**Background**
A federation of vegetable growers' cooperatives buys by tender for its machine pool. Members still plant plug seedlings by hand, bent over the row, and labour is short in the planting weeks. The pool needs a walk-behind, fully automatic, one-row vegetable transplanter. Borrowers change every few days, and rural workshops without electronic test gear do the repairs.

**Goals**
- One person plants at least 75 seedlings a minute at 300 mm spacing.
- Spacing can be set from 250 to 400 mm.
- Planting depth can be set to 45 mm on flat ground and on ridges up to 250 mm high.
- The machine stays upright across a 6° side slope, and does not tip on a 10° climb while planting.
- It travels at 1.1 m/s or more, and reverses.
- Turning at the row's end takes no more than 100 N at the handle.

**Constraints**
- Trays: thin flexible plastic, 0.8 mm thick, about 590 × 300 mm, with 8 × 16 cells at 36 × 36.6 mm pitch. Cells are 44 mm deep, 31 mm square at the top and 18 mm at the bottom. Drain holes differ between suppliers. At least one full spare tray (3 kg) is carried.
- Wheels run in furrows 550, 600 or 650 mm apart.
- At most 2,400 mm long, 1,150 mm wide and 225 kg, for the pool's trailers.
- Six hours' work a day in wet soil and dust, with no power supply at the field.
- Moving drive parts are guarded. Planting at travel speed must be impossible.
- Bearings come in stock sizes.
- 300 machines a year. The maker welds and machines farm equipment. It cannot make or run large steel moulds, and its milling machines have three axes.

---

**What the field asks**

At the limits the machine weighs 225 kg, or 2.2 kN. On a 10° climb it needs 380 N, plus about 440 N if soft soil resists with a fifth of the weight. That is 820 N, or 205 N m at wheels of 250 mm radius.

**1. Lift the whole body over the ridge**

A fixed frame tall enough for 250 mm ridges would need a planting stroke of about 570 mm to reach flat ground too. The falling plug rules that out (decision 3). So each rear wheel hangs on a swinging chain case, and each front wheel on an arm of the same 322 mm length.

Lifting only the rear would pitch the body by atan(250/560) = 24°. Links therefore turn the front arms as well. At full lift the rear wheels go down 295 mm and the front ones 235 mm, which leaves about 7° of pitch.

One cylinder does the lifting. The cup rises 325 mm for 79 mm of ram, so even the full 225 kg needs 2.2 × 325/79 = 9.1 kN. A 40 mm bore with an 18 mm rod gives 1,002 mm² × 10 N/mm² = 10 kN when pulling. That leaves 9% for friction at 225 kg, so a full lift at that weight has to be tested. A roller on the ridge works the valve. A second cylinder in the left linkage levels the body, steered by a pendulum.

If one rear wheel carries half the machine, its link pushes with 1.1 × 320/65 = 5.4 kN. Wheel and link together bend the case's pivot tube with about 260 N m. Even if all of it reached the groove (37 mm outside, 27 mm bore, 3,560 mm³), the stress would be 73 MPa. Even in thick bar, S355 yields at over 300.

**2. One engine, timed by chains and gears**

On the climb, driving takes 820 N × 0.5 m/s = 410 W, and planting 25 N m × 9.4 rad/s = 235 W. Even on the flat, at 440 N, six hours take (220 + 235) W × 6 h = 2.7 kWh, or some 18 kg of battery and a charger the field cannot feed. A 1.6 kW petrol engine with its tank weighs 13 kg. Separate motors for cup, picker and table would need a controller that rural workshops cannot test.

The reduction in low gear is 1.89 × 16 × 3.08 = 93, which gives 0.51 m/s at 1,800 rpm. High gear gives 1.28 m/s and reverse 0.55. The sliding gears have pointed teeth, so that they turn each other into mesh.

If one wheel takes all 205 N m, its chain pulls 205/0.075 = 2.7 kN; 08B chain breaks at about 18. The half shaft then carries 67 N m, which puts 67/0.0159 = 4.2 kN on each shear plane of its 5 mm pin. The pin takes about 8.8.

**3. A cup that stands still in the soil**

A plain crank with a 320 mm stroke would sweep 320 mm along the row. Two linked cases of 60 and 100 mm, turning opposite ways, carry the cup upright on a loop 320 high and only 80 long. At the bottom the cup runs back at 40 mm per radian, which cancels the forward travel at a spacing of 2π × 40 = 251 mm. At 400 mm the tip drags about 50 mm through the soil. Whether plugs still stand upright there is open; if they don't, the two arms must differ by more than 40 mm.

The plug falls about 180 mm into the beak while the cup drops 320. Half a metre takes √(2 × 0.5/9.81) = 0.32 s, and half a turn at 90 plants a minute takes 0.33 s. So 90 is the ceiling. With a 570 mm stroke it would be about 77, which leaves no margin.

The jaws are 1.2 mm stainless sheet. A cam opens them and a spring shuts them.

**4. Spacing by belt, ahead of all the timing**

Change sprockets would give steps, and borrowers would have to open guards. A variable-speed belt gives 200 mm with pitch radii of 50 and 39: 2 × 39/50 ÷ 4 × 12/37 × 1,571 mm = 199. With 32 and 57 it gives about 450. Cup, picker and table all follow this belt, so slip alters the spacing and never their timing. It is also meant to slip above 40 N m at the cup's shaft, before a stone breaks the cup drive. That torque, and the drive's strength near the bottom of the stroke, where the force on the tip is greatest, have yet to be checked.

**5. Claws, because drain holes differ**

Pushing plugs out from below depends on the holes. Two 4 mm stainless claws enter the cell 35 mm deep instead. A crank rocks a slotted arm, and a fixed cam slot guides the claws straight out and then down over the cup. A fork pinches them, and strips the plug as it opens them.

**6. Move the tray, and bend it away**

A picker that visited eight columns would need eight paths to one cup. The table moves instead, 7 × 36 = 252 mm. A Geneva wheel turns a self-reversing screw of 72 mm lead half a turn for each plant. In the eighth step the table stands still and a ratchet feeds one row.

A tray sliding on straight down the slope would run into the picker. It bends at 150 mm radius, which strains the 0.8 mm sheet by 0.4/150 = 0.3%. The feed drum's rods pass under the cells of the straight run, rise into the gaps between cells at the bend, and sink out again before the tray leaves it.

**7. Controls for people who borrow it**

Throwing off the planting lever parks the cup at the top. With the lever on, a latch holds the gear lever in low. Slackening the main belt also applies a 7 N m brake: 7 × 6.3 × 3.08/0.25 = 540 N in high gear, against 380 N on 10°.

**8. Shapes that suit 300 a year**

- **Frame, levers, sprockets, cams:** laser-cut plate and bent or sawn tube, welded in jigs. Bearing seats are bored after welding. Cams and small sprockets are wear steel.
- **Gearbox:** two sand-cast A356 halves with 2° draft and milling stock. Their dowel holes are reamed together, so the halves stay a pair.
- **Gears:** hobbed soft, then hardened; those that slide into mesh are pointed before hardening.
- **Rotary cases:** milled from 6061 plate; their side holes are drilled in further set-ups.
- **Covers:** vacuum-formed, mostly ASA, with walls sloped 0.06 so that they leave the tool.
- **Bought:** engine, pump, valves, cylinders, tyres, bearings, chains, belts and cables. The screw is bought because its crossed groove needs a fourth axis.

**Cables and hoses**

Most of the push-pull cables run down behind the handle stays, below the table's sweep, and end in screwed adjusters. The gearbox is the oil tank. The relief valve drains across it from the suction, so the oil mixes before it returns. A 0.8 mm restrictor in the lift cylinder's port slows the body's sinking.

**Order of assembly**

1. Weld and coat the frame; press in its bushes.
2. Build the gearbox on the bench and bolt it in.
3. Fit the jack shaft, then the cup drive with the cup at the top.
4. Fit the picker so that it lets go over the cup.
5. Add chain cases, front axle and cylinders.
6. Add engine, main belt, pump and valves.
7. Add the rollers, then the table, built on the bench, and its Geneva drive. Time the table at the screw's hub.
8. Add wheels, handle, controls, covers and racks.

**Service**

- The tensioners of the cup's and the picker's chains are reached through windows in their guards. For the table's two chains, a guard or cover comes off.
- For a new main belt, the pump plate comes off with the pump and the brake block is unbolted. The engine stays.

**Check against the brief**

- **75 a minute at 300 mm:** to be tested; sized for 90. Below 340 mm the operator must ease the throttle, and nothing enforces it. With the bail named below, the machine stands while a tray is loaded; if that time counts, 128/75 − 128/90 = 0.28 minutes, or 17 s, are left for each tray.
- **Spacing 250 to 400:** met on firm ground, 200 to 450. Wheel slip above 1 − 400/450 = 11% would lose the 400, so soft soil is to be tried; if it is lost, the variable pulleys need a wider range.
- **Depth 45 mm:** to be tested. The tip reaches 56 on the flat at the middle setting, and an estimated 42 on a 250 ridge, with about 17 more to set.
- **6° side slope:** to be tested at 250 mm of lift, where about 7° is expected. Missed fully raised and in the deepest hollow, where the left chain case's stop leaves only 4°. The stop must allow more swing, with room made for it at the jack shaft and between the tyres. Fully raised, the levelling cylinder's stroke would still end it just short of 6°, so that must be longer too.
- **10° climb:** missed on high ridges. The wheels swing forward as the body rises, so it tips at an estimated 15° when low, 9° over a 200 ridge and 4° fully raised. Behind each rear wheel, a tail castor moved by the lift must stay just clear of the ground at any height, so that it catches the machine early, yet lets the front wheels lift far enough to turn; its reach has to be worked out, and planting on it tested, with the grip that it leaves the driven wheels.
- **Turning under 100 N:** to be tested; about 80 N fully raised, and more with the body down. This is the gain from the same swing.
- **Travel 1.1 m/s and reverse:** met, 1.28 and 0.55.
- **Trays and one spare:** met by size; the feed of full trays round the bend is to be tested.
- **Furrows:** rear met at all three, with a pin hole for each and 9 mm between tyre and chain case at 550. Front missed: its track is fixed at 680, so each wheel runs 15 to 65 mm outside the furrow's centre. The stub axles must reach 340 − 275 = 65 mm farther in and take the hub at all three tracks, and the recoil starter must make way for the right tyre, which would touch it at 550; the axles' bending and the room beside the links have to be checked.
- **Size:** met, about 2,190 × 1,010 mm against 2,400 × 1,150.
- **Mass:** estimated 185 kg; to be weighed.
- **Six hours without a supply:** met with refuelling; life in wet soil to be tested.
- **Guards:** missed in part. Belts and chains are covered at the sides, but the underside is open, and so are the drum's toothed rings, by which the first tray is wound in. Bolted sheet must close the underside, except at the cup and rollers, and cover the rings; a pull-off handle on the feed lever then steps the first tray in.
- **No planting at travel speed:** missed for one plant at most. The latch frees the gear lever as soon as the planting lever is thrown off, which can be before the cup has parked, so the cup can finish its turn in high gear. The pawl that parks the cup must hold the latch in, in place of the planting lever, and a spring lift it out once the pawl has dropped; a hand on the gear lever then cannot keep the pawl from dropping.
- **Stock bearings:** met for the ball and needle bearings. The bronze bushes of the chain cases (15 mm long) and of the crossbar (9.5 mm) are short, so the maker cuts them from longer ones of the same bore and wall.

Two more weaknesses remain. The handle rises with the body, from 880 to about 1,325 mm at full lift. It must pivot on the stays and lock lower for high ridges, at angles that keep the levers in reach. And the main clutch stays where it is set, so letting go of the handle does not stop the machine. A bail on the handle must replace its lever and pull the belt tight through the idler's spring, so that letting go slackens the belt and sets the brake, and a broken cable slackens it too. Held part-way, it must leave the belt slack and the brake off, for changing gear.

Still to be drawn, as the model below has none of these changes:

- **Release waits for:** castors, bail, guards and latch.
- **Trials can start without, delivery cannot:** the longer stub axles, room for the right tyre beside the recoil starter, the left chain case's wider swing with a longer levelling cylinder, and the handle's pivot.

design.py (build123d, millimetres) builds the pieces and their assembly, and ends with product, the parts list, where each made piece names the folder of its shop programs. Its other words: bodies: what moves as one, the first standing still; joins: how the copies of a body hold; joints: a tree, each at 0 in the pose drawn; loops: pins that close a linkage; couples: gears, screws, belts and cables; followers: pushed along until they touch; rolls: how it runs on the floor; springs: their two ends; cables: drawn only; order: each copy with the way it comes from, and how far; show: about six seconds of the product at work; along: threaded on before the wire is fixed; digs: goes into the ground; yearly: how many are made in a year; spec: the ratings, loads, sizes and flows of such a product; drives: what moves each axis; tools: tool points with their payload; tolerances: datums, sizes and fits that matter, by piece. Part 1 of 7:

FILE: design.py
"""Walk-behind automatic vegetable transplanter, one row, for 128-cell trays.

x points to the operator's right, y forward and z up, from the ground under the rear axle.
Pieces that stand in the side view are drawn in (y, z), with their own z across the machine.
"""

from collections import defaultdict
from contextlib import contextmanager
from functools import cache
from math import acos, asin, atan2, copysign, cos, degrees, dist, hypot, pi, radians, sin, sqrt, tan

from build123d import *


# ---------------------------------------------------------------- stock
T1, T15, T2, T3, T5, T6, T8, T10, T13 = 1.21, 1.52, 1.9, 3.04, 4.76, 6.35, 7.94, 9.53, 12.7  # sheet and plate
ROD4, ROD6, ROD8, ROD10, ROD13, SHAFT, RAIL, TUBE25, TUBE32, TUBE38 = 4, 6.35, 7.938, 9.525, 12.7, 15.875, 22.225, 25.4, 31.75, 38.1
CLEAR = {4: 4.5, 5: 5.5, 6: 6.6, 8: 9, 10: 11, 12: 13}  # clearance holes
PITCH = {4: 0.7, 5: 0.8, 6: 1, 8: 1.25, 10: 1.5, 12: 1.75}
PRESS, SEAT, BACKLASH = 0.03, 0.01, 0.1  # interference of a ground press fit and of a bearing's seat, play of gear teeth
KEYS = {17: (5, 5, 3, 2.3), 22: (6, 6, 3.5, 2.8), 30: (8, 7, 4, 3.3)}  # DIN 6885, up to this shaft: width, height, depth in the shaft and in the hub
DRAFT, FORMED_PLAY = 0.06, 0.1  # slope of formed walls, and their room against steel

STEEL, SHEET, BAR, ALLOY, GEAR_STEEL = "mild steel S235", "steel DC01", "steel C45", "alloy steel 42CrMo4", "case-hardening steel 16MnCr5"
TOUGH, FREE, STAINLESS, ALUMINIUM, ACETAL = "structural steel S355", "free-cutting steel 11SMnPb30", "stainless steel 304", "aluminium 6061-T6", "acetal (POM)"
WEAR, BRONZE = "wear steel 450 HB", "phosphor bronze"
DARK, WHITE, GREY, ZINC, BLACKENED = "#33373f paint", "#eeece4 paint", "#a4aaaa paint", "zinc steel", "blackened steel"
IVORY, BLACK = "#f1f0ea plastic", "black plastic"

pieces = {}


def piece(name=None, **facts):
    """Enters a make_ function's piece in the parts list."""
    def enter(make):
        title = name or make.__name__[5:].replace("_", " ").capitalize()
        pieces[title] = facts if "bought" in facts else {"folder": make.__name__[5:], **facts}
        return cache(make)
    return enter


def made(material, finish, **facts):
    return piece(material=material, finish=finish, **facts)


def bought(what, finish, grams, material="steel", **facts):
    return piece(bought=what, finish=finish, material=material, **({"grams": grams} if grams else {}), **facts)


def thread(d, start, end, male=False):
    return {"male": male, "d": d, "pitch": PITCH[d], "from": list(start), "to": list(end)}


# ---------------------------------------------------------------- plane geometry
def polar(r, angle, about=(0, 0)):
    return about[0] + r * cos(radians(angle)), about[1] + r * sin(radians(angle))


def heading(a, b):
    return degrees(atan2(b[1] - a[1], b[0] - a[0]))


def turned(point, angle, about=(0, 0)):
    """A piece's own point, once the piece is turned by angle and set at about."""
    return polar(hypot(*point), heading((0, 0), point) + angle, about)


def apex(a, b, from_a, from_b, side=1):
    """The point at these distances from a and b, left of the line a to b."""
    span = dist(a, b)
    return polar(from_a, heading(a, b) + side * degrees(acos((from_a**2 + span**2 - from_b**2) / (2 * from_a * span))), a)


def circle_of(r, count, first=0, about=(0, 0)):
    return [polar(r, first + 360 * k / count, about) for k in range(count)]


# ---------------------------------------------------------------- sketches
def joined(bends, closed=True):
    """Edges through a list of points and three-point arcs, with straight lines between them."""
    edges = []
    for k, bend in enumerate(bends):
        if len(bend) == 3:
            edges.append(Edge.make_three_point_arc(*bend))
        after = bends[(k + 1) % len(bends)][0]
        if (closed or k + 1 < len(bends)) and (Vector(after) - Vector(bend[-1])).length > 1e-5:
            edges.append(Edge.make_line(bend[-1], after))
    return Wire(edges)


def corner(before, at, after, r):
    if not r:
        return [at]
    u, v = (before - at).normalized(), (after - at).normalized()
    half = radians(u.get_angle(v)) / 2
    return [at + u * (r / tan(half)), at + (u + v).normalized() * (r / sin(half) - r), at + v * (r / tan(half))]


def upward(wire):
    face = Face(wire)
    return face if face.normal_at().Z > 0 else -face


def outline(*corners):
    """A flat shape through corners (x, y), or (x, y, radius) where they are rounded."""
    at = [Vector(c[0], c[1]) for c in corners]
    return upward(joined([corner(at[k - 1], at[k], at[(k + 1) % len(at)], c[2] if len(c) > 2 else 0) for k, c in enumerate(corners)]))


def oblong(x0, y0, x1, y1, r=0):
    return outline((x0, y0, r), (x1, y0, r), (x1, y1, r), (x0, y1, r))


def wrap(*circles):
    """The shape that a string draws anticlockwise round circles (x, y, r); it passes inside those with a negative r."""
    leave = [heading(a, b) - degrees(acos((a[2] - b[2]) / dist(a[:2], b[:2]))) for a, b in zip(circles, circles[1:] + circles[:1])]
    arcs = []
    for k, (x, y, r) in enumerate(circles):
        sweep_by = (leave[k] - leave[k - 1]) % 360 - 360 * (r < 0)
        arcs.append([polar(r, leave[k - 1] + sweep_by * f, (x, y)) for f in (0, 0.5, 1)])
    return upward(joined(arcs))


def beside(points, by):
    """The points of a polyline that runs parallel, on its left."""
    ways = [heading(a, b) for a, b in zip(points, points[1:])]
    turns = [(b - a + 180) % 360 - 180 for a, b in zip(ways[:1] + ways, ways + ways[-1:])]
    return [polar(by / cos(radians(t / 2)), w + t / 2 + 90, p) for p, w, t in zip(points, ways[:1] + ways, turns)], turns


def strip(points, t, r):
    """The section of sheet t thick that lies on the left of a polyline, with bends of inside radius r."""
    left, turns = beside(points, t)
    return outline(*[(*p, r + t * (a > 0) if a else 0) for p, a in zip(points, turns)], *[(*p, r + t * (a < 0) if a else 0) for p, a in zip(left, turns)][::-1])


def track(points, width):
    """A slot with round ends along a smooth row of points, an odd number of them."""
    left, right = beside(points, width / 2)[0], beside(points, -width / 2)[0]
    flank = lambda row: [row[k:k + 3] for k in range(0, len(row) - 2, 2)]
    end = lambda a, b, one, other: [one, polar(width / 2, heading(a, b), b), other]
    return upward(joined([*flank(right), end(*points[-2:], right[-1], left[-1]), *flank(left[::-1]), end(points[1], points[0], left[0], right[0])]))


def gear_teeth(module, teeth):
    """Involute teeth of 20 degrees, one of them on +x."""
    pitch = module * teeth / 2
    base, root, tip = pitch * cos(radians(20)), pitch - 1.25 * module, pitch + module
    involute = lambda r: tan(acos(base / r)) - acos(base / r)
    half = lambda r: degrees((pi * module - 2 * BACKLASH) / (4 * pitch) + involute(pitch) - involute(r))
    low = max(base, root)
    flank = [low, low + 0.4 * (tip - low), tip]
    arcs = []
    for k in range(teeth):
        a, step = 360 * k / teeth, 360 / teeth
        arcs += [[polar(r, a - half(r)) for r in flank], [polar(tip, a + f * half(tip)) for f in (-1, 0, 1)], [polar(r, a + half(r)) for r in flank[::-1]],
                 [polar(root, a + b) for b in (half(low), step / 2, step - half(low))]]
    return upward(joined(arcs))


def meshing(a, angle, teeth, b, other):
    """The angle of the gear at b, whose teeth meet those of the gear at a."""
    return heading(a, b) + 180 + 180 / other - (angle - heading(a, b)) * teeth / other


def pitch_radius(chain, teeth):
    return chain["pitch"] / (2 * sin(pi / teeth))


def sprocket_teeth(chain, teeth):
    """Roller seats to ISO 606, with straight flanks."""
    r, seat, step = pitch_radius(chain, teeth), 0.505 * chain["roller"], 360 / teeth
    arcs = []
    for k in range(teeth):
        centre, a = polar(r, k * step), k * step
        ends = [polar(seat, a + 180 + s * 62, centre) for s in (1, -1)]
        arcs += [[ends[0], polar(r - seat, a), ends[1]], [polar(r + 0.25 * chain["pitch"], a + step * f) for f in (0.43, 0.5, 0.57)]]
    return upward(joined(arcs))


def cam_edge(lifts, roller):
    """The edge of a plate cam from its roller's centres, which go round once anticlockwise."""
    edge = beside([lifts[-1], *lifts, lifts[0]], roller)[0][1:-1]
    return upward(joined([[edge[k], edge[k + 1], edge[(k + 2) % len(edge)]] for k in range(0, len(edge), 2)]))


def eased(x, *knots):
    """A smooth rise and fall through knots (x, value)."""
    for (x0, v0), (x1, v1) in zip(knots, knots[1:]):
        if x <= x1:
            return v0 + (v1 - v0) * (1 - cos(pi * max(x - x0, 0) / (x1 - x0))) / 2
    return knots[-1][1]


def steps(*lengths, bore=(), start=0, edge=0.5):
    """Half the section of a turned piece from z = start: (diameter, z of its end) outside and in the bore; both ends are chamfered."""
    def row(sizes, way):
        points, z = [], start
        for d, end in sizes:
            points += [(d / 2, z), (d / 2, end)]
            z = end
        (r0, z0), (r1, z1) = points[0], points[-1]
        return [(r0 - way * edge, z0), (r0, z0 + edge), *points[1:-1], (r1, z1 - edge), (r1 - way * edge, z1)] if edge else points
    inside = row(bore, -1) if bore else [(0, start), (0, lengths[-1][1])]
    return Plane.XZ * outline(*row(lengths, 1), *inside[::-1])


def section(*corners):
    return Plane.XZ * outline(*corners)


def tube_end(d, wall=0):
    return Face(Wire.make_circle(d / 2), [Wire.make_circle(d / 2 - wall)] if wall else [])


def box_end(w, h, wall):
    return Face(oblong(-w / 2, -h / 2, w / 2, h / 2, 2 * wall).outer_wire(), [oblong(wall - w / 2, wall - h / 2, w / 2 - wall, h / 2 - wall, wall).outer_wire()])


# ---------------------------------------------------------------- features, used inside BuildPart
def holes(d, *points, on=Plane.XY, depth=1500):
    """Holes square to a plane, reaching depth to both sides of it."""
    add([on.location * Pos(*p) * Solid.make_cylinder(d / 2, 2 * depth, Plane.XY.offset(-depth)) for p in points], mode=Mode.SUBTRACT)


def blind(d, depth, *points, on):
    """Holes from a plane that looks out of the piece; a tapped one is drilled on past its thread."""
    core, deeper = (d - PITCH[d], depth + 3 * PITCH[d]) if d in PITCH else (d, depth)
    shape = outline((0, 0), (0, -deeper - 0.3 * core), (core / 2, -deeper), *([(core / 2, -depth), (d / 2, -depth)] if d in PITCH else []), (d / 2, 0))
    add([on.location * Pos(*p) * Solid.revolve(Plane.XZ * shape, 360, Axis.Z) for p in points], mode=Mode.SUBTRACT)


def cross_holes(d, *heights):
    holes(d, *[(0, z) for z in heights], on=Plane.XZ)


def window(*shapes, on=Plane.XY, depth=1500):
    for shape in shapes:
        extrude(on * shape, depth, both=True, mode=Mode.SUBTRACT)


def layer(shape, z0, z1, mode=Mode.ADD, on=Plane.XY):
    extrude(on.offset(z0) * shape, z1 - z0, dir=on.z_dir, mode=mode)


def key_for(d):
    return next(sizes for most, sizes in KEYS.items() if d <= most)


def keyway(bore, play=0):
    """On +x."""
    wide, _, _, deep = key_for(bore)
    window(oblong(0, -(wide + play) / 2, bore / 2 + deep, (wide + play) / 2))


def key_shape(d, middle, length):
    r = key_for(d)[0] / 2
    return wrap((0, middle - length / 2 + r, r), (0, middle + length / 2 - r, r))


def keyseat(d, middle, length):
    layer(key_shape(d, middle, length), d / 2 - key_for(d)[2], d, Mode.SUBTRACT, Plane.YZ)


def bent(points, radius, d, wall=0):
    """Rod or tube through the corners of its centre line."""
    at = [Vector(*p) for p in points]
    path = joined([at[:1], *[corner(*at[k - 1:k + 2], radius) for k in range(1, len(at) - 1)], at[-1:]], closed=False)
    sweep(Plane(at[0], z_dir=at[1] - at[0]) * tube_end(d, wall), path)


def mirrored(points):
    return [(-x, y, z) for x, y, z in points]


def arch(y, half, high, fullness, foot, side, top):
    """A cover's section across the machine, with draft, carried on below its rim by foot, and less a wall at the side and the top."""
    fine = []
    for k in range(201):
        rise = sin(k * pi / 200) ** (2 / fullness) if 0 < k < 200 else 0
        fine.append(Vector((half - min(DRAFT * high, half / 2) * rise) * copysign(abs(cos(k * pi / 200)) ** (2 / fullness), 100 - k), y, high * rise))
    crown, rim = Wire.make_polygon(fine, close=False), half - side
    points = [Vector(rim, y, 0), *[crown @ (k / 24) + Vector(-side * (crown % (k / 24)).Z, 0, top * (crown % (k / 24)).X) for k in range(1, 24)], Vector(-rim, y, 0)]
    ways = [Vector(-DRAFT, 0, way).normalized() * (points[1] - points[0]).length for way in (1, -1)]
    edge = Edge.make_spline(points, ways, parameters=list(range(25)), scale=False)
    return Wire([edge, *Wire.make_polygon([points[-1], (-rim - DRAFT * foot, y, -foot), (rim + DRAFT * foot, y, -foot), points[0]], close=False).edges()])


def channel(y, half, high, share, foot, side, top):
    """The same with a flat top, whose corners take that share of its height."""
    corners = [(s * (half - side - DRAFT * z), z, (share * high - top) * (z > 0)) for s, z in ((1, -foot), (1, high - top), (-1, high - top), (-1, -foot))]
    return (Plane.XZ.offset(-y) * outline(*corners)).outer_wire()


def lofted(rows, wall=0, foot=5, ring=arch):
    """A smooth body through rows (y, half width, height, fullness), or the room that a wall leaves in it."""
    rows = [Vector(r[0], r[1], r[2]) for r in rows], [r[3] for r in rows]
    spine, count, out = Edge.make_spline(rows[0]), 36, []
    known = [spine.param_at_point(p) for p in rows[0][1:-1]]
    for k in range(count + 1):
        (y, half, high), (dy, dhalf, dhigh) = spine @ (k / count), spine % (k / count)
        fullness = eased(k / count, *zip([0, *known, 1], rows[1]))
        out.append(ring(y, half, high, fullness, foot, wall * hypot(1, dhalf / dy), wall * hypot(1, dhigh / dy)))
    return Solid.make_loft(out)


def hump(corners, high, edge, wall=0, foot=0):
    """A drafted block with a rounded top edge on an anticlockwise outline, or the room that a wall leaves in it."""
    ring = [c[:2] for c in (corners[-1], *corners, corners[0])]
    inward = wall - DRAFT * foot
    points, turns = beside(ring, inward)
    base = outline(*[(*p, c[2] - copysign(1, t) * inward) for p, t, c in zip(points[1:], turns[1:], corners)])
    block = Solid.extrude_taper(Pos(0, 0, -foot) * base, (0, 0, high - wall + foot), degrees(atan2(DRAFT, 1)))
    return block.fillet(edge - wall, block.faces().sort_by(Axis.Z)[-1].edges())


def dimple(at, d, floor, top, slope, wall=0):
    """The drafted pocket in which a cover's screw lies, or the same with its wall round it."""
    r, low = d / 2 + wall * tan(radians(slope / 2)), floor - wall
    return Pos(*at) * Solid.revolve(section((0, low), (r, low, 2 + wall), (r + (top - low) / tan(radians(slope)), top), (0, top)), 360, Axis.Z)


def shell(shape, wall):
    """A vacuum-formed skin: the solids that shape(0) gives, less the room that shape(wall) gives."""
    add(shape(0))
    add(shape(wall, 3), mode=Mode.SUBTRACT)


def square(x0, y0, x1, y1, r):
    return [(x0, y0, r), (x1, y0, r), (x1, y1, r), (x0, y1, r)]


# ================================================================ the axes, in the side view
REAR_AXLE, FRONT_AXLE, REAR_TRACK, FRONT_TRACK = (0, 250), (560, 190), 600, 680
PIVOT, CROSSBAR = (320, 210), (880, 150)  # the chain cases and the front arms swing about these
ARM, ARM_ANGLE = dist(PIVOT, REAR_AXLE), heading(PIVOT, REAR_AXLE)
LEVER, LEVER_ANGLE = 72, 60  # on the chain cases
FRONT_LEVER, FRONT_ANGLE = 100, 45  # the front rises with the rear; it lags only so far that the weight stays ahead of the rear wheels, which swing forward
RAM_LEVER, RAM_ANGLE = 105, 72
RAM_FOOT = (615, 228)
SIDE = 134  # inner face of the frame's side plates
OUT = SIDE + T5
GEAR_PITCH = 85  # between the gearbox's shafts
LAYSHAFT, INPUT = (PIVOT[0], PIVOT[1] + GEAR_PITCH), (PIVOT[0], PIVOT[1] + 2 * GEAR_PITCH)
ENGINE, BED_TOP = (555, 400), 290
JACK, CUP_SHAFT, COUNTER = (106.5, 420.5), (-148, 234), (-310, 519)  # planting drive, spaced for an even number of links in each chain
DRUM, TABLE_X, TRAVERSE = (-520, 630), 18, 126  # feed drum's axis; the table stands half a cell off the middle, and turns back at the last cell
UPPER_RAIL, LEAD_SCREW, LOWER_RAIL = (8, 30), (14, -34), (20, -185)  # from the drum's axis
END_X = 378  # inner face of the plates that carry the rails
PRESS_PIVOT, SENSOR_PIVOT, IDLER_PIVOT = (-285, 190), (185, 150), (405, 335)
HOOD_BARS, HOOD_HALF = [(-20, 575), (430, 575)], 190
PORTAL_Y = -254

# tray, to the Japanese standard of 128 cells
TRAY_WIDE, COLUMNS, ROWS, COLUMN_PITCH, ROW_PITCH = 300, 8, 16, 36, 36.6
CELL_DEEP, CELL_TOP, CELL_BOTTOM = 44, 31, 18
DRUM_RODS, SLOPE = 24, 45
RIM, RIM_EDGE = 0.8, 7  # the tray's sheet, and the width of its rim that runs in the guides
# The tray bends about its rim, on an arc that is larger than the drum's pitch circle and set off its axis, as an internal gear lies round its pinion.
# So the rods pass under the cells of the straight run, rise into the gaps only in the bend, 6 deep at the picking row, and sink out again before the tray leaves it
BEND_AT, BEND_RADIUS, BEND_END = (-8, 4), 150, -165
ROW_ANGLE, PICK_ANGLE = degrees(ROW_PITCH / BEND_RADIUS), -degrees(asin(BEND_AT[1] / BEND_RADIUS))  # the picking row lies level with the drum's axis
BEND_OUT, BEND_UP = turned(BEND_AT, -SLOPE)
RIM_OUT = BEND_OUT + BEND_RADIUS


def on_drum(point):
    return DRUM[0] + point[0], DRUM[1] + point[1]


def on_slope(up, out):
    """From the drum's axis: up the table's slope, and out toward the seedlings."""
    return turned((out, up), SLOPE)


def on_feed(u, v):
    """From the drum's axis, along and across the feed lever."""
    return turned((u, v), FEED_ANGLE)


FEED_ANGLE = -50


# ================================================================ standard parts, bushes and springs
FLATS = {4: 7, 5: 8, 6: 10, 8: 13, 10: 16, 12: 18}
BOLT_HEAD, NUT_HIGH = {5: 3.5, 6: 4, 8: 5.3, 10: 6.4, 12: 7.5}, {4: 5, 5: 6.2, 6: 7, 8: 9.2, 10: 11.5, 12: 14.4}
BEARINGS = {"6002": (15, 20.4, 32, 9), "6003": (17, 22.8, 35, 10), "6005": (25, 32, 47, 12), "6202": (15, 21.7, 35, 11)}  # bore, inner ring, outside, width
BUSH = {4: (6, 9), 6: (10, 16), 8: (12, 20), 12: (18, 28)}  # by bolt: journal, flange
BUSH_FLANGE, BUSH_LIP, ROLLER = 2, 2.5, 16
E_CLIPS = {3.2: (7, 0.6), 5: (11, 0.7), 9: (18.5, 1.1)}  # DIN 6799 by groove: outside, thickness


def eye(bolt):
    """The hole that runs on a bolt's bush."""
    return BUSH[bolt][0] + 0.25


@cache
def make_bolt(d, length):
    with BuildPart() as p:
        layer(outline(*circle_of(FLATS[d] / sqrt(3), 6)), 0, BOLT_HEAD[d])
        layer(tube_end(d), -length, 0)
    return p.part


@cache
def make_nut(d):
    with BuildPart() as p:
        layer(outline(*circle_of(FLATS[d] / sqrt(3), 6)), 0, 0.75 * NUT_HIGH[d])
        layer(tube_end(0.9 * FLATS[d]), 0, NUT_HIGH[d])
        holes(d, (0, 0))
    return p.part


@cache
def make_button_screw(d, length):
    with BuildPart() as p:
        revolve(section((0, -length), (d / 2, -length), (d / 2, 0), (0.88 * d, 0), (0.88 * d, 0.15 * d), (0.4 * d, 0.55 * d), (0, 0.55 * d)))
        layer(outline(*circle_of(0.36 * d, 6)), 0.2 * d, d, Mode.SUBTRACT)
    return p.part


@cache
def make_truss_screw(d, length):
    """Its wide head spreads the load on a plastic cover."""
    with BuildPart() as p:
        revolve(section((0, -length), (d / 2, -length), (d / 2, 0), (d + 1, 0), (d + 1, 0.1 * d), (0.45 * d, 0.55 * d), (0, 0.55 * d)))
        layer(outline(*circle_of(0.36 * d, 6)), 0.2 * d, d, Mode.SUBTRACT)
    return p.part


@cache
def make_cap_screw(d, length):
    with BuildPart() as p:
        revolve(steps((d, 0), (FLATS[d], d), start=-length, edge=0.3))
        layer(outline(*circle_of(0.45 * d, 6)), 0.45 * d, d, Mode.SUBTRACT)
    return p.part


@cache
def make_set_screw(d, length):
    with BuildPart() as p:
        revolve(steps((d, 0), start=-length))
        layer(outline(*circle_of(0.29 * d, 6)), -0.4 * d, 0, Mode.SUBTRACT)
    return p.part


DOG_POINT = 6


@bought("hexagon set screw with dog point DIN 561 M8 x 12", ZINC, None, threads=[thread(8, (0, 0, 0), (0, 0, -8), True)])
def make_dog_screw():
    with BuildPart() as p:
        layer(outline(*circle_of(10 / sqrt(3), 6)), 0, 6)
        revolve(steps((DOG_POINT, -8), (8, 0), start=-12, edge=0))
    return p.part


@bought("grease nipple DIN 71412 A M6", ZINC, None, threads=[thread(6, (0, 0, 0), (0, 0, -5.5), True)])
def make_grease_nipple():
    with BuildPart() as p:
        layer(outline(*circle_of(7 / sqrt(3), 6)), 0, 3)
        revolve(steps((6, 0), (4.5, 6), (6.5, 10), start=-5.5, edge=0.8))
    return p.part


def wrapped_bush(bore, outside, long):
    revolve(steps((outside + PRESS, long), bore=[(bore, long)], edge=0.3))


def lip_seal(bore, outside):
    """4 wide; its lip, drawn free, keeps the grease in and the soil out."""
    r, rim = bore / 2, outside / 2
    revolve(section((r, 2.5), (r, 3.5), (r + 1, 4), (rim, 4), (rim, 0), (rim - 1.2, 0), (rim - 1.2, 2.8), (r + 1, 2.8)))


@cache
def make_dowel(d, length):
    with BuildPart() as p:
        revolve(steps((d, length)))
    return p.part


@cache
def make_roll_pin(d, length):
    """As fitted, with its slit pressed shut."""
    with BuildPart() as p:
        revolve(steps((d + 0.04, length), bore=[(0.6 * d, length)], edge=0.06 * d))
    return p.part


@cache
def make_e_clip(groove):
    outside, t = E_CLIPS[groove]
    with BuildPart() as p:
        extrude(tube_end(outside, (outside - groove) / 2), t)
        window(oblong(0, -0.41 * groove, outside, 0.41 * groove))
    return p.part


@cache
def make_key(wide, length):
    d = next(most for most, sizes in KEYS.items() if sizes[0] == wide)
    _, high, deep, _ = KEYS[d]
    with BuildPart() as p:
        layer(key_shape(d, 0, length), -deep, high - deep, on=Plane.YZ)
    return p.part


@cache
def make_outer_ring(name):
    _, ring, outside, width = BEARINGS[name]
    with BuildPart() as p:
        revolve(steps((outside, width), bore=[(ring + 0.4, width)], edge=0.3))
    return p.part


@cache
def make_inner_ring(name):
    bore, ring, _, width = BEARINGS[name]
    with BuildPart() as p:
        revolve(steps((ring, width), bore=[(bore, width)], edge=0.3))
    return p.part


@cache
def make_bush(bolt, length):
    """A bolt draws it tight against a plate, and a link turns on it under the flange."""
    journal, flange = BUSH[bolt]
    with BuildPart() as p:
        revolve(steps((journal - 0.05, length), (flange, length + BUSH_FLANGE), bore=[(bolt + 0.2, length + BUSH_FLANGE)], edge=0.2))
    return p.part


@cache
def make_spacer(bolt, length):
    with BuildPart() as p:
        revolve(steps(({6: ROD13, 8: SHAFT, 10: SHAFT, 16: 21}[bolt], length), bore=[(bolt + 0.3, length)], edge=0.3))
    return p.part


@cache
def make_stub(bolt, length):
    """A screw draws it against a plate from behind, and a long hub turns on it under the flange."""
    journal, flange = BUSH[bolt]
    with BuildPart() as p:
        revolve(steps((journal - 0.05, length), (flange - 4, length + BUSH_FLANGE), edge=0.3))
        blind(bolt, 2 * bolt, (0, 0), on=-Plane.XY)
    return p.part


CABLE_STOP_LONG = 14


@made(STEEL, DARK)
def make_cable_stop():
    """Tapped through for a cable's adjuster."""
    with BuildPart() as p:
        revolve(steps((ROD13, CABLE_STOP_LONG), edge=0.3))
        holes(8, (0, 0))
    return p.part


@bought("cable adjuster M8 x 12, swaged on the casing", ZINC, None, threads=[thread(8, (0, 0, 0), (0, 0, -12), True)])
def make_cable_adjuster():
    """It holds the casing both ways, so that the cable can push as well as pull."""
    with BuildPart() as p:
        layer(outline(*circle_of(10 / sqrt(3), 6)), 0, 7)
        layer(tube_end(8), -12, 0)
        holes(5.5, (0, 0))
    return p.part


STOP_PIN = 11.5


@made(TOUGH, DARK)
def make_stop_pin():
    with BuildPart() as p:
        revolve(steps((ROD8, STOP_PIN)))
    return p.part


NECKS, ANCHOR_HEAD = {4: 2.8, 6: 3.8}, 2.7  # across an anchor pin's neck, and its middle from the pin's end


@cache
def make_anchor_pin(d, length):
    """A spring's hook lies in its neck."""
    neck = length - ANCHOR_HEAD
    with BuildPart() as p:
        revolve(steps((d + PRESS, neck - 1.2), (NECKS[d], neck + 1.2), (d, length), edge=0.3))
    return p.part


HOOKED = {"Press": (14, 2, 6, 6), "Sensor": (16, 2.5, 6, 6), "Jumper": (10, 1.6, 4, 6), "Pawl": (9, 0.9, 4, 6), "Idler": (16, 2, 6, 6), "Brake": (15, 2.2, 6, 6), "Stop": (14, 2, 6, 6),
          "Jaw": (16, 1.4, 4, 4)}  # springs that hang on anchor pins: outside, wire, and the two pins


def hooked(name, first, second):
    """The length of such a spring, over its hooks."""
    _, wire, *pins = HOOKED[name]
    return dist(first, second) + sum(NECKS[pin] for pin in pins) / 2 + wire


def welded_post(long):
    """Its spigot is welded in a plate, and a cover is screwed on its end."""
    revolve(steps((8, 0), (ROD13, long), start=-T5))
    blind(6, 12, (0, 0), on=Plane.XY.offset(long))


def coil(outside, wire, length):
    extrude(tube_end(outside, wire), length)


def coil_with_hooks(outside, wire, length):
    """The length is taken to the middle of the wire at each hook; the hooks are drawn closed and flat"""
    mean = (outside - wire) / 2
    loop = lambda r: wrap((0, mean, r), (0, length - mean, r))
    layer(tube_end(outside, wire), 2 * mean, length - 2 * mean)
    layer((loop(outside / 2 - 0.1) - loop(outside / 2 - wire + 0.1)) & oblong(-outside, 0, outside, length), -wire / 3, wire / 3, on=Plane.XZ)


@piece(bought="BEARING 625")
def make_cam_roller():
    with BuildPart() as p:
        revolve(steps((ROLLER, 5), bore=[(5, 5)], edge=0.3))
    return p.part


def roller_end(at):
    """The end of a stud from at: a cam roller's seat, and the groove for the clip that keeps it."""
    return (5, at + 5.05), (3.2, at + 5.75), (5, at + 6.9)


LINING, DISC_SPRING = 2, 1.2


@bought("friction lining disc 42 x 10.3 x 2", "#5a4a3a plastic", 5, "bakelite")
def make_friction_lining():
    with BuildPart() as p:
        extrude(tube_end(42, (42 - 10.3) / 2), LINING)
    return p.part


@bought("disc spring DIN 2093 A 20, 20 x 10.2 x 1.1", BLACKENED, None, "spring steel")
def make_disc_spring():
    """Pressed to 1,500 N, and drawn flat"""
    with BuildPart() as p:
        extrude(tube_end(20, 4.9), DISC_SPRING)
    return p.part


FLANGE_SPAN, FLANGE_HOLE, FLANGE_RING, FLANGE_LOCK = 63.5, 49.5, (-4, 18), 13.5  # pressed flange unit SBPFL 202-10; its rear cup lies in the plate's hole


@bought("flange bearing SBPFL 202-10", ZINC, 130)
def make_flange_bearing():
    with BuildPart() as p:
        extrude(wrap((-FLANGE_SPAN / 2, 0, 9), (0, 0, 28), (FLANGE_SPAN / 2, 0, 9), (0, 0, 28)), 4)
        revolve(section((0, -4.5), (21, -4.5), (22.5, 0), (22.5, 4), (21, 8.5), (0, 8.5)))
        holes(24.4, (0, 0))
        holes(CLEAR[6], (-FLANGE_SPAN / 2, 0), (FLANGE_SPAN / 2, 0))
    return p.part


@bought("flange bearing SBPFL 202-10", "steel", 36, threads=[thread(4, (0, -12, FLANGE_LOCK), (0, -SHAFT / 2, FLANGE_LOCK))])
def make_flange_bearing_ring():
    with BuildPart() as p:
        layer(tube_end(24, (24 - SHAFT) / 2), *FLANGE_RING)
        layer(Pos(0, FLANGE_LOCK) * tube_end(4), 0, 13, Mode.SUBTRACT, Plane.XZ)
    return p.part


# ---------------------------------------------------------------- sprockets, hubs and chains
LIGHT_CHAIN = {"pitch": 9.525, "roller": 6.35, "tooth": T5, "link": 8.2, "wide": 13.5}  # ISO 606 06B-1, over its pins
WHEEL_CHAIN = {"pitch": 12.7, "roller": 8.51, "tooth": T6, "link": 11.8, "wide": 17}  # ISO 606 08B-1
CHAIN_PLATE = 2  # from the teeth to the outer plates
TENSIONER, TENSIONER_WIDE, TAKE_UP = 20, 12, 30  # a roller on each light chain's slack run, and the length of its slot
SMALL, LARGE, PINION_TEETH, AXLE_TEETH = 13, 26, 12, 37
HUB, HUB_LONG, SPIGOT, TWIN_LONG, CROSS_PIN = 28, 16, 24, 12, 5  # ISO 606 allows a hub of 29.3 beside 13 teeth of 06B
TIMING_SCREW = T5 + 10
SPIGOT_HOLE = SPIGOT + 0.2


def hub(bore, long=HUB_LONG):
    revolve(steps((SPIGOT, T5), (HUB, T5 + long), bore=[(bore, T5 + long)]))
    cross_holes(CROSS_PIN, T5 + long / 2)


def chain(kind, first, second):
    """A closed chain round two sprockets (y, z, teeth), as a band; the teeth run between its side plates. The outer plates have their full height, the inner ones their waist's"""
    loop = lambda by: wrap(*[(y, z, pitch_radius(kind, teeth) + by) for y, z, teeth in (first, second)])
    layer(loop(kind["link"] / 2), (kind["tooth"] - kind["wide"]) / 2, (kind["tooth"] + kind["wide"]) / 2)
    window(loop(-kind["link"] / 2))
    layer(loop(-0.3 * kind["link"]), -CHAIN_PLATE, kind["tooth"] + CHAIN_PLATE, Mode.SUBTRACT)
    layer(loop(0.25 * kind["pitch"] + 0.2), -0.2, kind["tooth"] + 0.2, Mode.SUBTRACT)


def tensioner_slot(driver, driven, side):
    """Between sprockets (y, z, teeth): the roller's place on a new chain, left or right of their line, and its place on a worn one."""
    (r0, r1), long = [pitch_radius(LIGHT_CHAIN, wheel[2]) for wheel in (driver, driven)], dist(driver[:2], driven[:2])
    run = heading(driver, driven) + side * degrees(asin((r1 - r0) / long))
    return [turned((long / 2, side * (r0 + (LIGHT_CHAIN["link"] + TENSIONER) / 2 + 0.05 - inward)), run, driver) for inward in (0, TAKE_UP)]


def bolt_slot(ends):
    window(wrap(*[(*at, CLEAR[6] / 2) for at in ends]))


@made(ACETAL, BLACK)
def make_chain_roller():
    with BuildPart() as p:
        revolve(steps((TENSIONER, TENSIONER_WIDE), bore=[(10.2, TENSIONER_WIDE)]))
    return p.part


@made(STEEL, ZINC)
def make_bar_hub():
    with BuildPart() as p:
        hub(SHAFT + 0.025)
    return p.part


@made(STEEL, ZINC)
def make_spindle_hub():
    with BuildPart() as p:
        hub(15.03)
    return p.part


@made(STEEL, ZINC)
def make_timing_hub():
    """Two set screws hold it where the claws meet the middle of a cell."""
    with BuildPart() as p:
        revolve(steps((SPIGOT, T5), (HUB, T5 + HUB_LONG), bore=[(SHAFT + 0.025, T5 + HUB_LONG)]))
        for on in (Plane.YZ, Plane.XZ):
            layer(Pos(0, TIMING_SCREW) * tube_end(6), 0, HUB, Mode.SUBTRACT, on)
    return p.part


def twin_hub(bore):
    revolve(steps((SPIGOT, T5), (HUB, T5 + TWIN_LONG), (SPIGOT, 2 * T5 + TWIN_LONG), bore=[(bore, 2 * T5 + TWIN_LONG)]))
    cross_holes(CROSS_PIN, T5 + TWIN_LONG / 2)


@made(STEEL, ZINC)
def make_twin_hub():
    with BuildPart() as p:
        twin_hub(15.03)
    return p.part


@made(STEEL, ZINC)
def make_geneva_hub():
    with BuildPart() as p:
        twin_hub(SHAFT + 0.025)
    return p.part


@made(WEAR, BLACKENED)
def make_small_sprocket():
    with BuildPart() as p:
        extrude(sprocket_teeth(LIGHT_CHAIN, SMALL), T5)
        holes(SPIGOT_HOLE, (0, 0))
    return p.part


@made(TOUGH, ZINC)
def make_large_sprocket():
    with BuildPart() as p:
        extrude(sprocket_teeth(LIGHT_CHAIN, LARGE), T5)
        holes(SPIGOT_HOLE, (0, 0))
    return p.part


# ================================================================ wheels
WHEEL_HUB, WHEEL_BOLTS, WHEEL_FLAT = 45, circle_of(50, 4, 45), 62  # the bolts stand at the root of the discs' cones, where the tyre's pressure pulls them apart
DISC_SHEET = {"Rear": 2.28, "Front": T2}
REAR_TYRE, REAR_WIDE, REAR_LUGS, FRONT_WIDE, FRONT_BLOCKS = 2 * REAR_AXLE[1], 92, 14, 80, 44
REAR_DISC = [(WHEEL_HUB / 2 + 0.25, 0), (WHEEL_FLAT, 0), (126, 12), (134, 34), (152, 38)]  # the face toward the tyre, from the hub out
FRONT_DISC = [(WHEEL_HUB / 2 + 0.25, 0), (WHEEL_FLAT, 0), (98, 9), (106, 30), (122, 34)]
STEM, STEM_LONG, STEM_INSET = 8, 42, 14  # the inner tube's angled valve: across, out from the wheel's middle, and in from the disc's shoulder
AXLE, AXLE_FROM, AXLE_TO, TRACK_STEP, HUB_PIN = 25, 180, 372, 25, 32


def wheel_disc(profile, t):
    revolve(Plane.XZ * strip(profile, t, 4))
    holes(CLEAR[8], *WHEEL_BOLTS)
    holes(STEM + 3, (profile[2][0] - STEM_INSET, 0))


def carcass(disc, crown, wide):
    """A tyre whose beads lie in the corners of two discs."""
    (_, _, (r0, z0), (r1, z1), (r2, z2)) = disc
    seat = ((r0 + r1) / 2, (z0 + z1) / 2)
    half = [seat, (r1, z1, 6), (r2, z2), (r2 + 0.4 * (crown - r2), wide / 2 + 2, 60), (crown - 3, wide / 2 - 6, 20)]
    room = [(r1 + 6, z1 - 10, 4), (crown - 16, wide / 2 - 14, 12)]
    flip = lambda row: [(c[0], -c[1], *c[2:]) for c in row[::-1]]
    revolve(section(*half, (crown + 2, 0, 100), *flip(half), *flip(room)[::-1], *room[::-1]))
    stem = r0 - STEM_INSET
    layer(tube_end(2 * r1 + 14, 3), 6 - z1, z1 - 6)  # the tube's inner wall
    bent([(r1 + 5, 0, 0), (stem, 0, 0), (stem, 0, STEM_LONG)], 0.6 * STEM, STEM)
    layer(Pos(stem, 0) * tube_end(STEM + 2), STEM_LONG - 10, STEM_LONG + 1)


@made(SHEET, WHITE)
def make_rear_disc():
    with BuildPart() as p:
        wheel_disc(REAR_DISC, DISC_SHEET["Rear"])
    return p.part


@made(SHEET, WHITE)
def make_front_disc():
    with BuildPart() as p:
        wheel_disc(FRONT_DISC, DISC_SHEET["Front"])
    return p.part


@bought("lugged tyre 4.00-10 with inner tube and angled valve, 1 bar", "#4b433e rubber", 3400, "rubber NR")
def make_rear_tyre():
    r = REAR_TYRE / 2
    with BuildPart() as p:
        carcass(REAR_DISC, r - 20, REAR_WIDE)
        lug = Solid.extrude(Plane.YZ.offset(r - 60) * outline((-22, -3), (-10, -10), (28, 30), (34, 55), (12, 55), (8, 34)), (70, 0, 0))
        lug &= Solid.extrude(Pos(0, -50) * section((r - 30, -14), (r - 1, -14), (r - 1, 20), (r - 9, REAR_WIDE / 2 - 1), (r - 46, REAR_WIDE / 2 + 1), (r - 46, 36), (r - 30, 26)), (0, 100, 0))
        add([Rot(0, 0, 180 * k / REAR_LUGS + 5) * (lug.mirror(Plane.XY) if k % 2 else lug) for k in range(2 * REAR_LUGS)])
    return p.part


@bought("block-tread tyre 3.00-8 with inner tube and angled valve, 1 bar", "#574a42 rubber", 1900, "rubber NR")
def make_front_tyre():
    crown = FRONT_AXLE[1]
    with BuildPart() as p:
        carcass(FRONT_DISC, crown - 1, FRONT_WIDE)
        for z in (-18, 0, 18):
            revolve(section((crown - 6, z - 1.5), (crown + 5, z - 1.5), (crown + 5, z + 1.5), (crown - 6, z + 1.5)), mode=Mode.SUBTRACT)
        groove = Solid.extrude(section((crown - 5, 8), (crown + 5, 8), (crown + 5, 50), (crown - 22, 50), (crown - 18, 37), (crown - 8, 28)), (0, 5, 0))
        add([Rot(0, 0, 180 * k / FRONT_BLOCKS + 1) * (groove.mirror(Plane.XY) if k % 2 else groove) for k in range(2 * FRONT_BLOCKS)], mode=Mode.SUBTRACT)
    return p.part


@made(STEEL, WHITE)
def make_wheel_flange():
    with BuildPart() as p:
        extrude(wrap(*[(*b, 11) for b in WHEEL_BOLTS]), T5)
        holes(WHEEL_HUB + 0.3, (0, 0))
        holes(CLEAR[8], *WHEEL_BOLTS)
    return p.part


@made(TOUGH, WHITE)
def make_rear_hub():
    with BuildPart() as p:
        revolve(steps((35, -14), (WHEEL_HUB, 6), (35, 45), bore=[(AXLE + 0.1, 45)], start=-35))
        cross_holes(8.2, HUB_PIN)
    return p.part


@made(STEEL, WHITE)
def make_front_hub():
    with BuildPart() as p:
        revolve(steps((WHEEL_HUB, 28), bore=[(35 - SEAT, -18), (30, 18), (35 - SEAT, 28)], start=-28))
    return p.part


@made(ALLOY, ZINC)
def make_rear_axle():
    """The hub's pin goes in one of three holes, for tracks of 550, 600 and 650."""
    with BuildPart() as p:
        revolve(steps((AXLE + SEAT, AXLE_HUB[1] + 14), (AXLE - 0.05, AXLE_TO), start=AXLE_FROM, edge=1))
        cross_holes(8, AXLE_PIN)
        cross_holes(8.2, *[REAR_TRACK / 2 + HUB_PIN + k * TRACK_STEP for k in (-1, 0, 1)])
    return p.part


# ================================================================ chain cases
CASE_X, CASE_WIDE = 183, 28  # on the narrowest track the tyre runs 9 clear of the cover
CASE_INNER = CASE_X + T5
CASE_OUTER = CASE_INNER + CASE_WIDE
CASE_ENDS = (40, 88)  # the band's inside radius at the pivot and at the axle
# The cover carries the axle's outer bearing and most of the link's thrust, and its posts take that to the plate in shear. No bolt stands beside the tyre, or in the link's way.
CASE_EARS = [polar(50, 135), *[polar(98, a, (ARM, 0)) for a in (-90, 0, 90)]]
CASE_POSTS, CASE_SCREW, CASE_SPIGOT = [(65, 0), (205, 0), *CASE_EARS], (8, 16), 10
CASE_LEVER = polar(LEVER, LEVER_ANGLE - ARM_ANGLE)
PIVOT_TUBE, PIVOT_FROM, PIVOT_GROOVE, BEARING_CUP = 45, 132, 162, 56
PIVOT_NECK, PIVOT_BORE, PIVOT_ROOT, PIVOT_SPIGOT, PIVOT_FLANGE = 37, 27, 1.5, 72, 79.8  # across the groove and the bore under it; the blend at the flange; the flange in the plate, and inside the band
PIVOT_BUSH, PIVOT_BUSH_LONG, PIVOT_NIPPLE = 50, 15, 152.5
PINION_HUB, COVER_CUP = 13, 8  # the axle's outer bearing stands this far out in its cup
SPROCKET_X = CASE_INNER + PINION_HUB + 0.5
AXLE_HUB, AXLE_PIN = (AXLE_FROM + 16, CASE_OUTER + COVER_CUP), SPROCKET_X + T6 + 9  # between the bearings; the inner one passes outside the cup chain's guard when the body sinks


def case_plate(t):
    extrude(wrap((0, 0, CASE_ENDS[0] + 4), (ARM, 0, CASE_ENDS[1] + 4)), t)
    for post in CASE_EARS:
        towards = (0, 0) if post[0] < 0 else (ARM, 0)
        extrude(wrap((*post, 10), (*polar(30, heading(post, towards), post), 22)), t)
    extrude(wrap((0, 0, 36), (*CASE_LEVER, 18)), t)
    holes(BEARING_CUP + 0.3, (ARM, 0))
    holes(12.2, CASE_LEVER)


@made(STEEL, DARK)
def make_case_plate():
    with BuildPart() as p:
        case_plate(T5)
        holes(PIVOT_SPIGOT + 0.3, (0, 0))
        holes(CASE_SPIGOT + 0.2, *CASE_POSTS)
    return p.part


@made(STEEL, DARK)
def make_case_cover():
    with BuildPart() as p:
        case_plate(T3)
        holes(CLEAR[CASE_SCREW[0]], *CASE_POSTS)
    return p.part


@made(TOUGH, DARK)
def make_case_post():
    """Welded to the plate round its shoulder and at its spigot."""
    with BuildPart() as p:
        revolve(steps((CASE_SPIGOT, 0), (SHAFT, CASE_WIDE), start=-T5))
        blind(*CASE_SCREW, (0, 0), on=Plane.XY.offset(CASE_WIDE))
    return p.part


@made(SHEET, DARK)
def make_case_band():
    """Rolled from one strip, and welded shut along its lower side."""
    with BuildPart() as p:
        extrude(wrap((0, 0, CASE_ENDS[0] + T15), (ARM, 0, CASE_ENDS[1] + T15)), CASE_WIDE)
        window(wrap((0, 0, CASE_ENDS[0]), (ARM, 0, CASE_ENDS[1])))
        window(Rot(0, 0, degrees(asin((CASE_ENDS[1] - CASE_ENDS[0]) / ARM))) * oblong(ARM / 2, 20, ARM / 2 + 0.5, 60))
    return p.part


@made(TOUGH, DARK)
def make_pivot_tube():
    """Turned in one with a thick flange, which takes the wheel's leverage out to the band, and is welded there from both sides of the plate.
    The groove lies between the bearings' seats, over a wall of 5."""
    journal, seat, groove, end = (PIVOT_TUBE - 0.1) / 2, 35 - SEAT, DOG_POINT / 2 + 0.2, CASE_INNER + T5
    with BuildPart() as p:
        revolve(steps((2 * journal, PIVOT_GROOVE - groove), (PIVOT_NECK, PIVOT_GROOVE + groove), (2 * journal, CASE_X), (PIVOT_SPIGOT, CASE_INNER), (PIVOT_FLANGE, end),
                      bore=[(seat, HALF_SHAFT_SEAT + 10), (PIVOT_BORE, CASE_INNER - 10), (seat, end)], start=PIVOT_FROM))
        revolve(section((journal, CASE_X - PIVOT_ROOT), (journal + PIVOT_ROOT, CASE_X), (journal, CASE_X)))
    return p.part


@bought("wrapped bronze bush ISO 3547, 45 x 50, cut to 15", "bronze", None, "bronze")
def make_pivot_bush():
    with BuildPart() as p:
        wrapped_bush(PIVOT_TUBE, PIVOT_BUSH, PIVOT_BUSH_LONG)
    return p.part


@made(STEEL, DARK)
def make_bearing_cup():
    with BuildPart() as p:
        revolve(steps((BEARING_CUP, 16), bore=[(47 - SEAT, 12), (38, 16)]))
    return p.part


@made(STEEL, DARK)
def make_cover_cup():
    with BuildPart() as p:
        revolve(steps((BEARING_CUP, COVER_CUP + 16), bore=[(47 - SEAT, COVER_CUP + 12), (38, COVER_CUP + 16)]))
    return p.part


@made(WEAR, BLACKENED)
def make_drive_sprocket():
    with BuildPart() as p:
        extrude(sprocket_teeth(WHEEL_CHAIN, PINION_TEETH), T6)
        holes(SPIGOT_HOLE, (0, 0))
    return p.part


@made(STEEL, BLACKENED)
def make_pinion_hub():
    with BuildPart() as p:
        hub(SHAFT + 0.025, PINION_HUB)
    return p.part


@made(TOUGH, BLACKENED)
def make_axle_sprocket():
    with BuildPart() as p:
        extrude(sprocket_teeth(WHEEL_CHAIN, AXLE_TEETH), T6)
        holes(40.2, (0, 0))
        holes(24, *circle_of(44, 6))
    return p.part


@made(STEEL, BLACKENED)
def make_axle_hub():
    start, end = AXLE_HUB
    with BuildPart() as p:
        revolve(steps((31, start + 1), (44, SPROCKET_X), (40, end - 1), (31, end), bore=[(AXLE + 0.03, end)], start=start, edge=0.3))
        cross_holes(8, AXLE_PIN)
    return p.part


@bought("roller chain 08B-1, 76 links", BLACKENED, None)
def make_wheel_chain():
    with BuildPart() as p:
        chain(WHEEL_CHAIN, (0, 0, PINION_TEETH), (ARM, 0, AXLE_TEETH))
    return p.part


# ================================================================ front axle and lift
ARM_X, ARM_BOX, ARM_ENDS = 405, (TUBE25, 50.8), (-30, ARM + 22)
HANGER_BOLTS = [(-50, 68), (12, 68)]  # from the crossbar
SLEEVE, RAM_EYE, LINK_BUSH, HANGER_BUSH = 44.45, 20, 10.1, 42.9
LINK_X, CLEVIS_X = CASE_OUTER - T10 - 0.3, RAM_EYE / 2 + 0.3  # inner faces of the long links and of the lift cylinder's lugs and levers

RAM_PIN, FRONT_PIN, CASE_PIN = polar(RAM_LEVER, RAM_ANGLE, CROSSBAR), polar(FRONT_LEVER, FRONT_ANGLE, CROSSBAR), polar(LEVER, LEVER_ANGLE, PIVOT)
LINK = dist(FRONT_PIN, CASE_PIN)
RAM_LONG, RAM_DROP, RAM_LIFT, ROLL_STROKE = dist(RAM_FOOT, RAM_PIN), 11, 79, 22.5  # from level ground the ram lets the body down into hollows, and lifts it over ridges
RAM_BARREL, ROLL_BARREL, RAM_PORT = (30, RAM_LONG - RAM_LIFT - 35), (75, 215), 12  # from each cylinder's eye; the ports from the barrel's ends
LIFT_PORT, ROLL_PORT = (RAM_BARREL[1] - RAM_PORT, -55, 0), (ROLL_BARREL[0] + RAM_PORT, -50, 0)  # the mouths of the restrictors, in the ports whose oil carries the body
ORIFICE, RESTRICTOR_FLATS, RESTRICTOR_NIPPLE = 0.8, 17, 8
LIFT_NAME = f"hydraulic cylinder 40/18 x 90, single-acting, pulling, with breather and one-way restrictor {ORIFICE}, 100 bar"
ROLL_NAME = f"hydraulic cylinder 32/16 x 45 with long rod, double-acting, one-way restrictor {ORIFICE} on the piston side, 100 bar"
BAR_FROM, BAR_TO = -(ARM_X + 30), ARM_X + ARM_BOX[0] / 2
CASE_SWING, CASE_STOP_X, CASE_STOP_RING, CASE_STOP_HORN = (-16, 74), 170.5, 38, 13  # lift and levelling add up on the left chain case, and a stop ends its swing there; the ring passes under the rod
RAM_EYE_D, LINK_KNEE = 32, (52, 10, 15)  # the long links arch over the chain cases' noses


@made(TOUGH, DARK)
def make_crossbar():
    with BuildPart() as p:
        layer(tube_end(TUBE38), BAR_FROM, BAR_TO)
        cross_holes(8, -(BAR_TO + 4.5))
    return p.part


@made(TOUGH, DARK)
def make_crossbar_sleeve():
    """The left arm swings on the crossbar, so that the body can roll."""
    with BuildPart() as p:
        layer(tube_end(SLEEVE, 3), CASE_X + T13 + 0.4, ARM_X - ARM_BOX[0] / 2)
    return p.part


@made(STEEL, DARK)
def make_front_arm():
    with BuildPart() as p:
        layer(box_end(*ARM_BOX[::-1], 2), *ARM_ENDS, on=Plane.YZ)
        holes(20.5, (ARM, 0))
        holes(38.5, (0, 0))
    return p.part


@bought("tube end plug 50.8 x 25.4", BLACK, 5, "TPE")
def make_arm_plug():
    """0.2 tight in its tube"""
    (wide, high), inner = ARM_BOX, [size / 2 - 1.9 for size in ARM_BOX]
    with BuildPart() as p:
        extrude(oblong(-wide / 2, -high / 2, wide / 2, high / 2, 4), 3)
        layer(Face(oblong(-inner[0], -inner[1], *inner, 2.1).outer_wire(), [oblong(2 - inner[0], 2 - inner[1], inner[0] - 2, inner[1] - 2, 1).outer_wire()]), -9, 0)
    return p.part


@made(TOUGH, DARK)
def make_stub_axle():
    """From the inner end, where a bolt and a washer hold the bearings, to the arm."""
    with BuildPart() as p:
        revolve(steps((17, 28), (22, ARM_X - ARM_BOX[0] / 2 - FRONT_TRACK / 2), (20, BAR_TO - FRONT_TRACK / 2), start=-28))
        blind(8, 16, (0, 0), on=Plane((0, 0, -28), z_dir=(0, 0, -1)))
    return p.part


@made(STEEL, ZINC)
def make_axle_washer():
    with BuildPart() as p:
        extrude(tube_end(22, (22 - CLEAR[8]) / 2), T3)
    return p.part


@made(STEEL, DARK)
def make_crossbar_hanger():
    with BuildPart() as p:
        extrude(wrap((0, 0, 31), (*HANGER_BOLTS[1], 15), (*HANGER_BOLTS[0], 15)), T10)
        holes(HANGER_BUSH, (0, 0))
        holes(8, *HANGER_BOLTS)
    return p.part


@bought("wrapped bronze bush 1 1/2 x 1 11/16 inch, cut to 3/8 inch", "bronze", None, "bronze")
def make_crossbar_bush():
    with BuildPart() as p:
        wrapped_bush(TUBE38 + 0.15, HANGER_BUSH, T10)
    return p.part


def lift_lever(bar, long=FRONT_LEVER, boss=32, t=T13, pin=12):
    extrude(wrap((0, 0, boss), (long, 0, 17)), t)
    holes(bar + 0.3, (0, 0))
    holes(pin, (long, 0))


@made(TOUGH, DARK)
def make_ram_lever():
    with BuildPart() as p:
        lift_lever(TUBE38, RAM_LEVER, 29, T10, 18)
    return p.part


@made(BAR, ZINC)
def make_ram_pin():
    """Its seat under the head is driven into one lug, so that the wear is in the cylinder's eye."""
    outside = CLEVIS_X + T10
    with BuildPart() as p:
        revolve(steps((TUBE25, -outside), (18 + PRESS, -CLEVIS_X), (17.9, outside + 9), start=-outside - 4))
        cross_holes(4, outside + 2.5)
    return p.part


@made(FREE, ZINC)
def make_link_sleeve():
    """Clamped between a chain case's plate and its cover; the long link turns on it."""
    with BuildPart() as p:
        revolve(steps((TUBE25, CASE_OUTER - LINK_BUSH), (BUSH[12][0] - 0.05, CASE_OUTER), bore=[(12.2, CASE_OUTER)], start=CASE_INNER, edge=0.3))
    return p.part


@made(TOUGH, DARK)
def make_crossbar_lever():
    with BuildPart() as p:
        lift_lever(TUBE38)
    return p.part


@made(TOUGH, DARK)
def make_sleeve_lever():
    with BuildPart() as p:
        lift_lever(SLEEVE)
    return p.part


@made(STEEL, DARK)
def make_crossbar_collar():
    with BuildPart() as p:
        extrude(tube_end(SLEEVE, 3), 10)
    return p.part


@made(TOUGH, DARK)
def make_case_stop():
    """Welded round the left frame sleeve. The levelling rod's eye lands in one of its two seats, before the chain case meets the jack shaft or the two tyres meet."""
    ring, horn = CASE_STOP_RING, CASE_STOP_HORN
    with BuildPart() as p:
        extrude(wrap((0, 0, ring), (LEVER - 6, ring - horn, horn), (-LEVER, ring - horn, horn)), T10)
        extrude(wrap((-LEVER, ring - horn, horn), (-LEVER, ring, horn)), T10)
        holes(RAM_EYE_D + 1, *[polar(LEVER, LEVER_ANGLE + a) for a in CASE_SWING])
        holes(FRAME_SLEEVE + 0.3, (0, 0))
    return p.part


@made(TOUGH, DARK)
def make_lift_link():
    spine = [(0, 0, 14), LINK_KNEE, (LINK / 2, 0, 16), (LINK, 0, 14)]
    with BuildPart() as p:
        for ends in zip(spine, spine[1:]):
            extrude(wrap(*ends), T10)
        holes(eye(12), (0, 0), (LINK, 0))
    return p.part


def ram_barrel(d, rod, start, end):
    """From its eye at the origin along x; two ports stand under it."""
    layer(wrap((0, 0, 16), (start - 4, 0, 12)), -RAM_EYE / 2, RAM_EYE / 2)
    layer(tube_end(d), start, end, on=Plane.YZ)
    for x in (start + RAM_PORT, end - RAM_PORT):
        layer(Pos(x, 0) * tube_end(14), 0, d / 2 + 8, on=Plane.XZ)
    layer(tube_end(rod + 0.2), start + 6, end, Mode.SUBTRACT, Plane.YZ)
    holes(18.1, (0, 0))


def restrictor(mouth):
    """Oil enters the cylinder freely, and the body's weight drives it out through the orifice. The plate that lifts for the inflow is drawn seated"""
    inward = Plane(mouth, x_dir=(1, 0, 0), z_dir=(0, 1, 0))
    layer(tube_end(12, 3), 0, RESTRICTOR_NIPPLE, on=inward)
    layer(outline(*circle_of(RESTRICTOR_FLATS / sqrt(3), 6)), RESTRICTOR_NIPPLE, 3 * RESTRICTOR_NIPPLE, on=inward)
    layer(tube_end(6), RESTRICTOR_NIPPLE + 1, -mouth[1], Mode.SUBTRACT, inward)
    holes(ORIFICE, (0, 0), on=inward, depth=-mouth[1])


def ram_rod(rod, start, eye_at):
    layer(tube_end(rod), start, eye_at - 12, on=Plane.YZ)
    layer(Pos(eye_at, 0) * tube_end(RAM_EYE_D), -RAM_EYE / 2, RAM_EYE / 2)
    holes(18.1, (eye_at, 0))


@bought(LIFT_NAME, BLACKENED, 1500)
def make_lift_cylinder():
    with BuildPart() as p:
        ram_barrel(50, 18, *RAM_BARREL)
        restrictor(LIFT_PORT)
    return p.part


@bought(LIFT_NAME, "chrome", 550)
def make_lift_rod():
    with BuildPart() as p:
        ram_rod(18, RAM_BARREL[0] + 6 + RAM_LIFT, RAM_LONG)
    return p.part


@bought(ROLL_NAME, BLACKENED, 900)
def make_roll_cylinder():
    with BuildPart() as p:
        ram_barrel(40, 16, *ROLL_BARREL)
        restrictor(ROLL_PORT)
    return p.part


@bought(ROLL_NAME, "chrome", 850)
def make_roll_rod():
    with BuildPart() as p:
        ram_rod(16, ROLL_BARREL[0] + 6 + ROLL_STROKE, LINK)
    return p.part


# ================================================================ gearbox
# Belt 1.9:1, gears 16:1 for planting, 6.3:1 for travel and 15:1 in reverse, chains 3.1:1: 0.51, 1.28 and 0.55 m/s at 1,800 rpm.
# The halves are joined with flange sealant, and filled with oil up to the filler plug; the sealant is not drawn
MODULE, FACE, SHIFT_FACE, SHIFT = 2, 12, 10, 27  # the gears that slide into mesh are narrower, which leaves 6 of neutral between the speeds
LOW, HIGH, FINAL, REVERSE, IDLER_TEETH = (17, 68), (33, 52), (17, 68), 63, 20
LOW_X, HIGH_X, FINAL_X, REVERSE_X = 20, -47, -13, 47  # middles of the layshaft's gears
BOX_SHAFTS = [(0, 0), (0, GEAR_PITCH), (0, 2 * GEAR_PITCH)]
REVERSE_AT = apex(BOX_SHAFTS[1], BOX_SHAFTS[2], MODULE * (REVERSE + IDLER_TEETH) / 2, MODULE * (LOW[0] + IDLER_TEETH) / 2, -1)
SHIFT_ROD, SHIFT_STOP, SHIFT_END, ROD_SEAL = (-46, 180), 55.5, 106, 61
SHIFT_COLLAR, DETENT_BALL, DETENT_GROOVE, DETENT_X, DETENT_ANGLE, DETENT_PAD = 38, 6, 4.6, 0.75 * SHIFT, 165, (33, 22, 33)  # the pads: 7 less than their reach from the rod, across, and high
DETENT_DROP = DETENT_BALL / 2 - sqrt(DETENT_BALL**2 - DETENT_GROOVE**2) / 2
BOX_ROOM = [(0, 0, 76), (0, GEAR_PITCH, 76), (24, 172, 44), (-32, 176, 40)]
BOX_WALL, BOX_FLANGE, BOX_FLOOR, BOX_SEAT, BOX_FACE = 5, 10, 58, 53, 72
BOX_BOLTS = [(-90, 0), (0, -90), (90, 0), (90, GEAR_PITCH), (66, 212), (-67, 217), (-90, GEAR_PITCH)]
BOX_DOWELS = [polar(89, -45), (-86, 150)]
OIL_PORT, OIL_PLUGS, BREATHER = (38, 40), [(-30, -46), (-52, 90)], (20, 202)  # the hoses' ports; drain and filler on the left half; on the right one, high above the oil
HEXAGON, HEXAGON_PLAY, GEAR_HUB = 19.05, 0.2, 14


def gear(module, teeth, z0, z1):
    layer(gear_teeth(module, teeth), z0, z1)


POINT, POINT_OVER = 3.3, 0.2  # half the width of the V between two pointed teeth, and how far the cutter stands out of their end
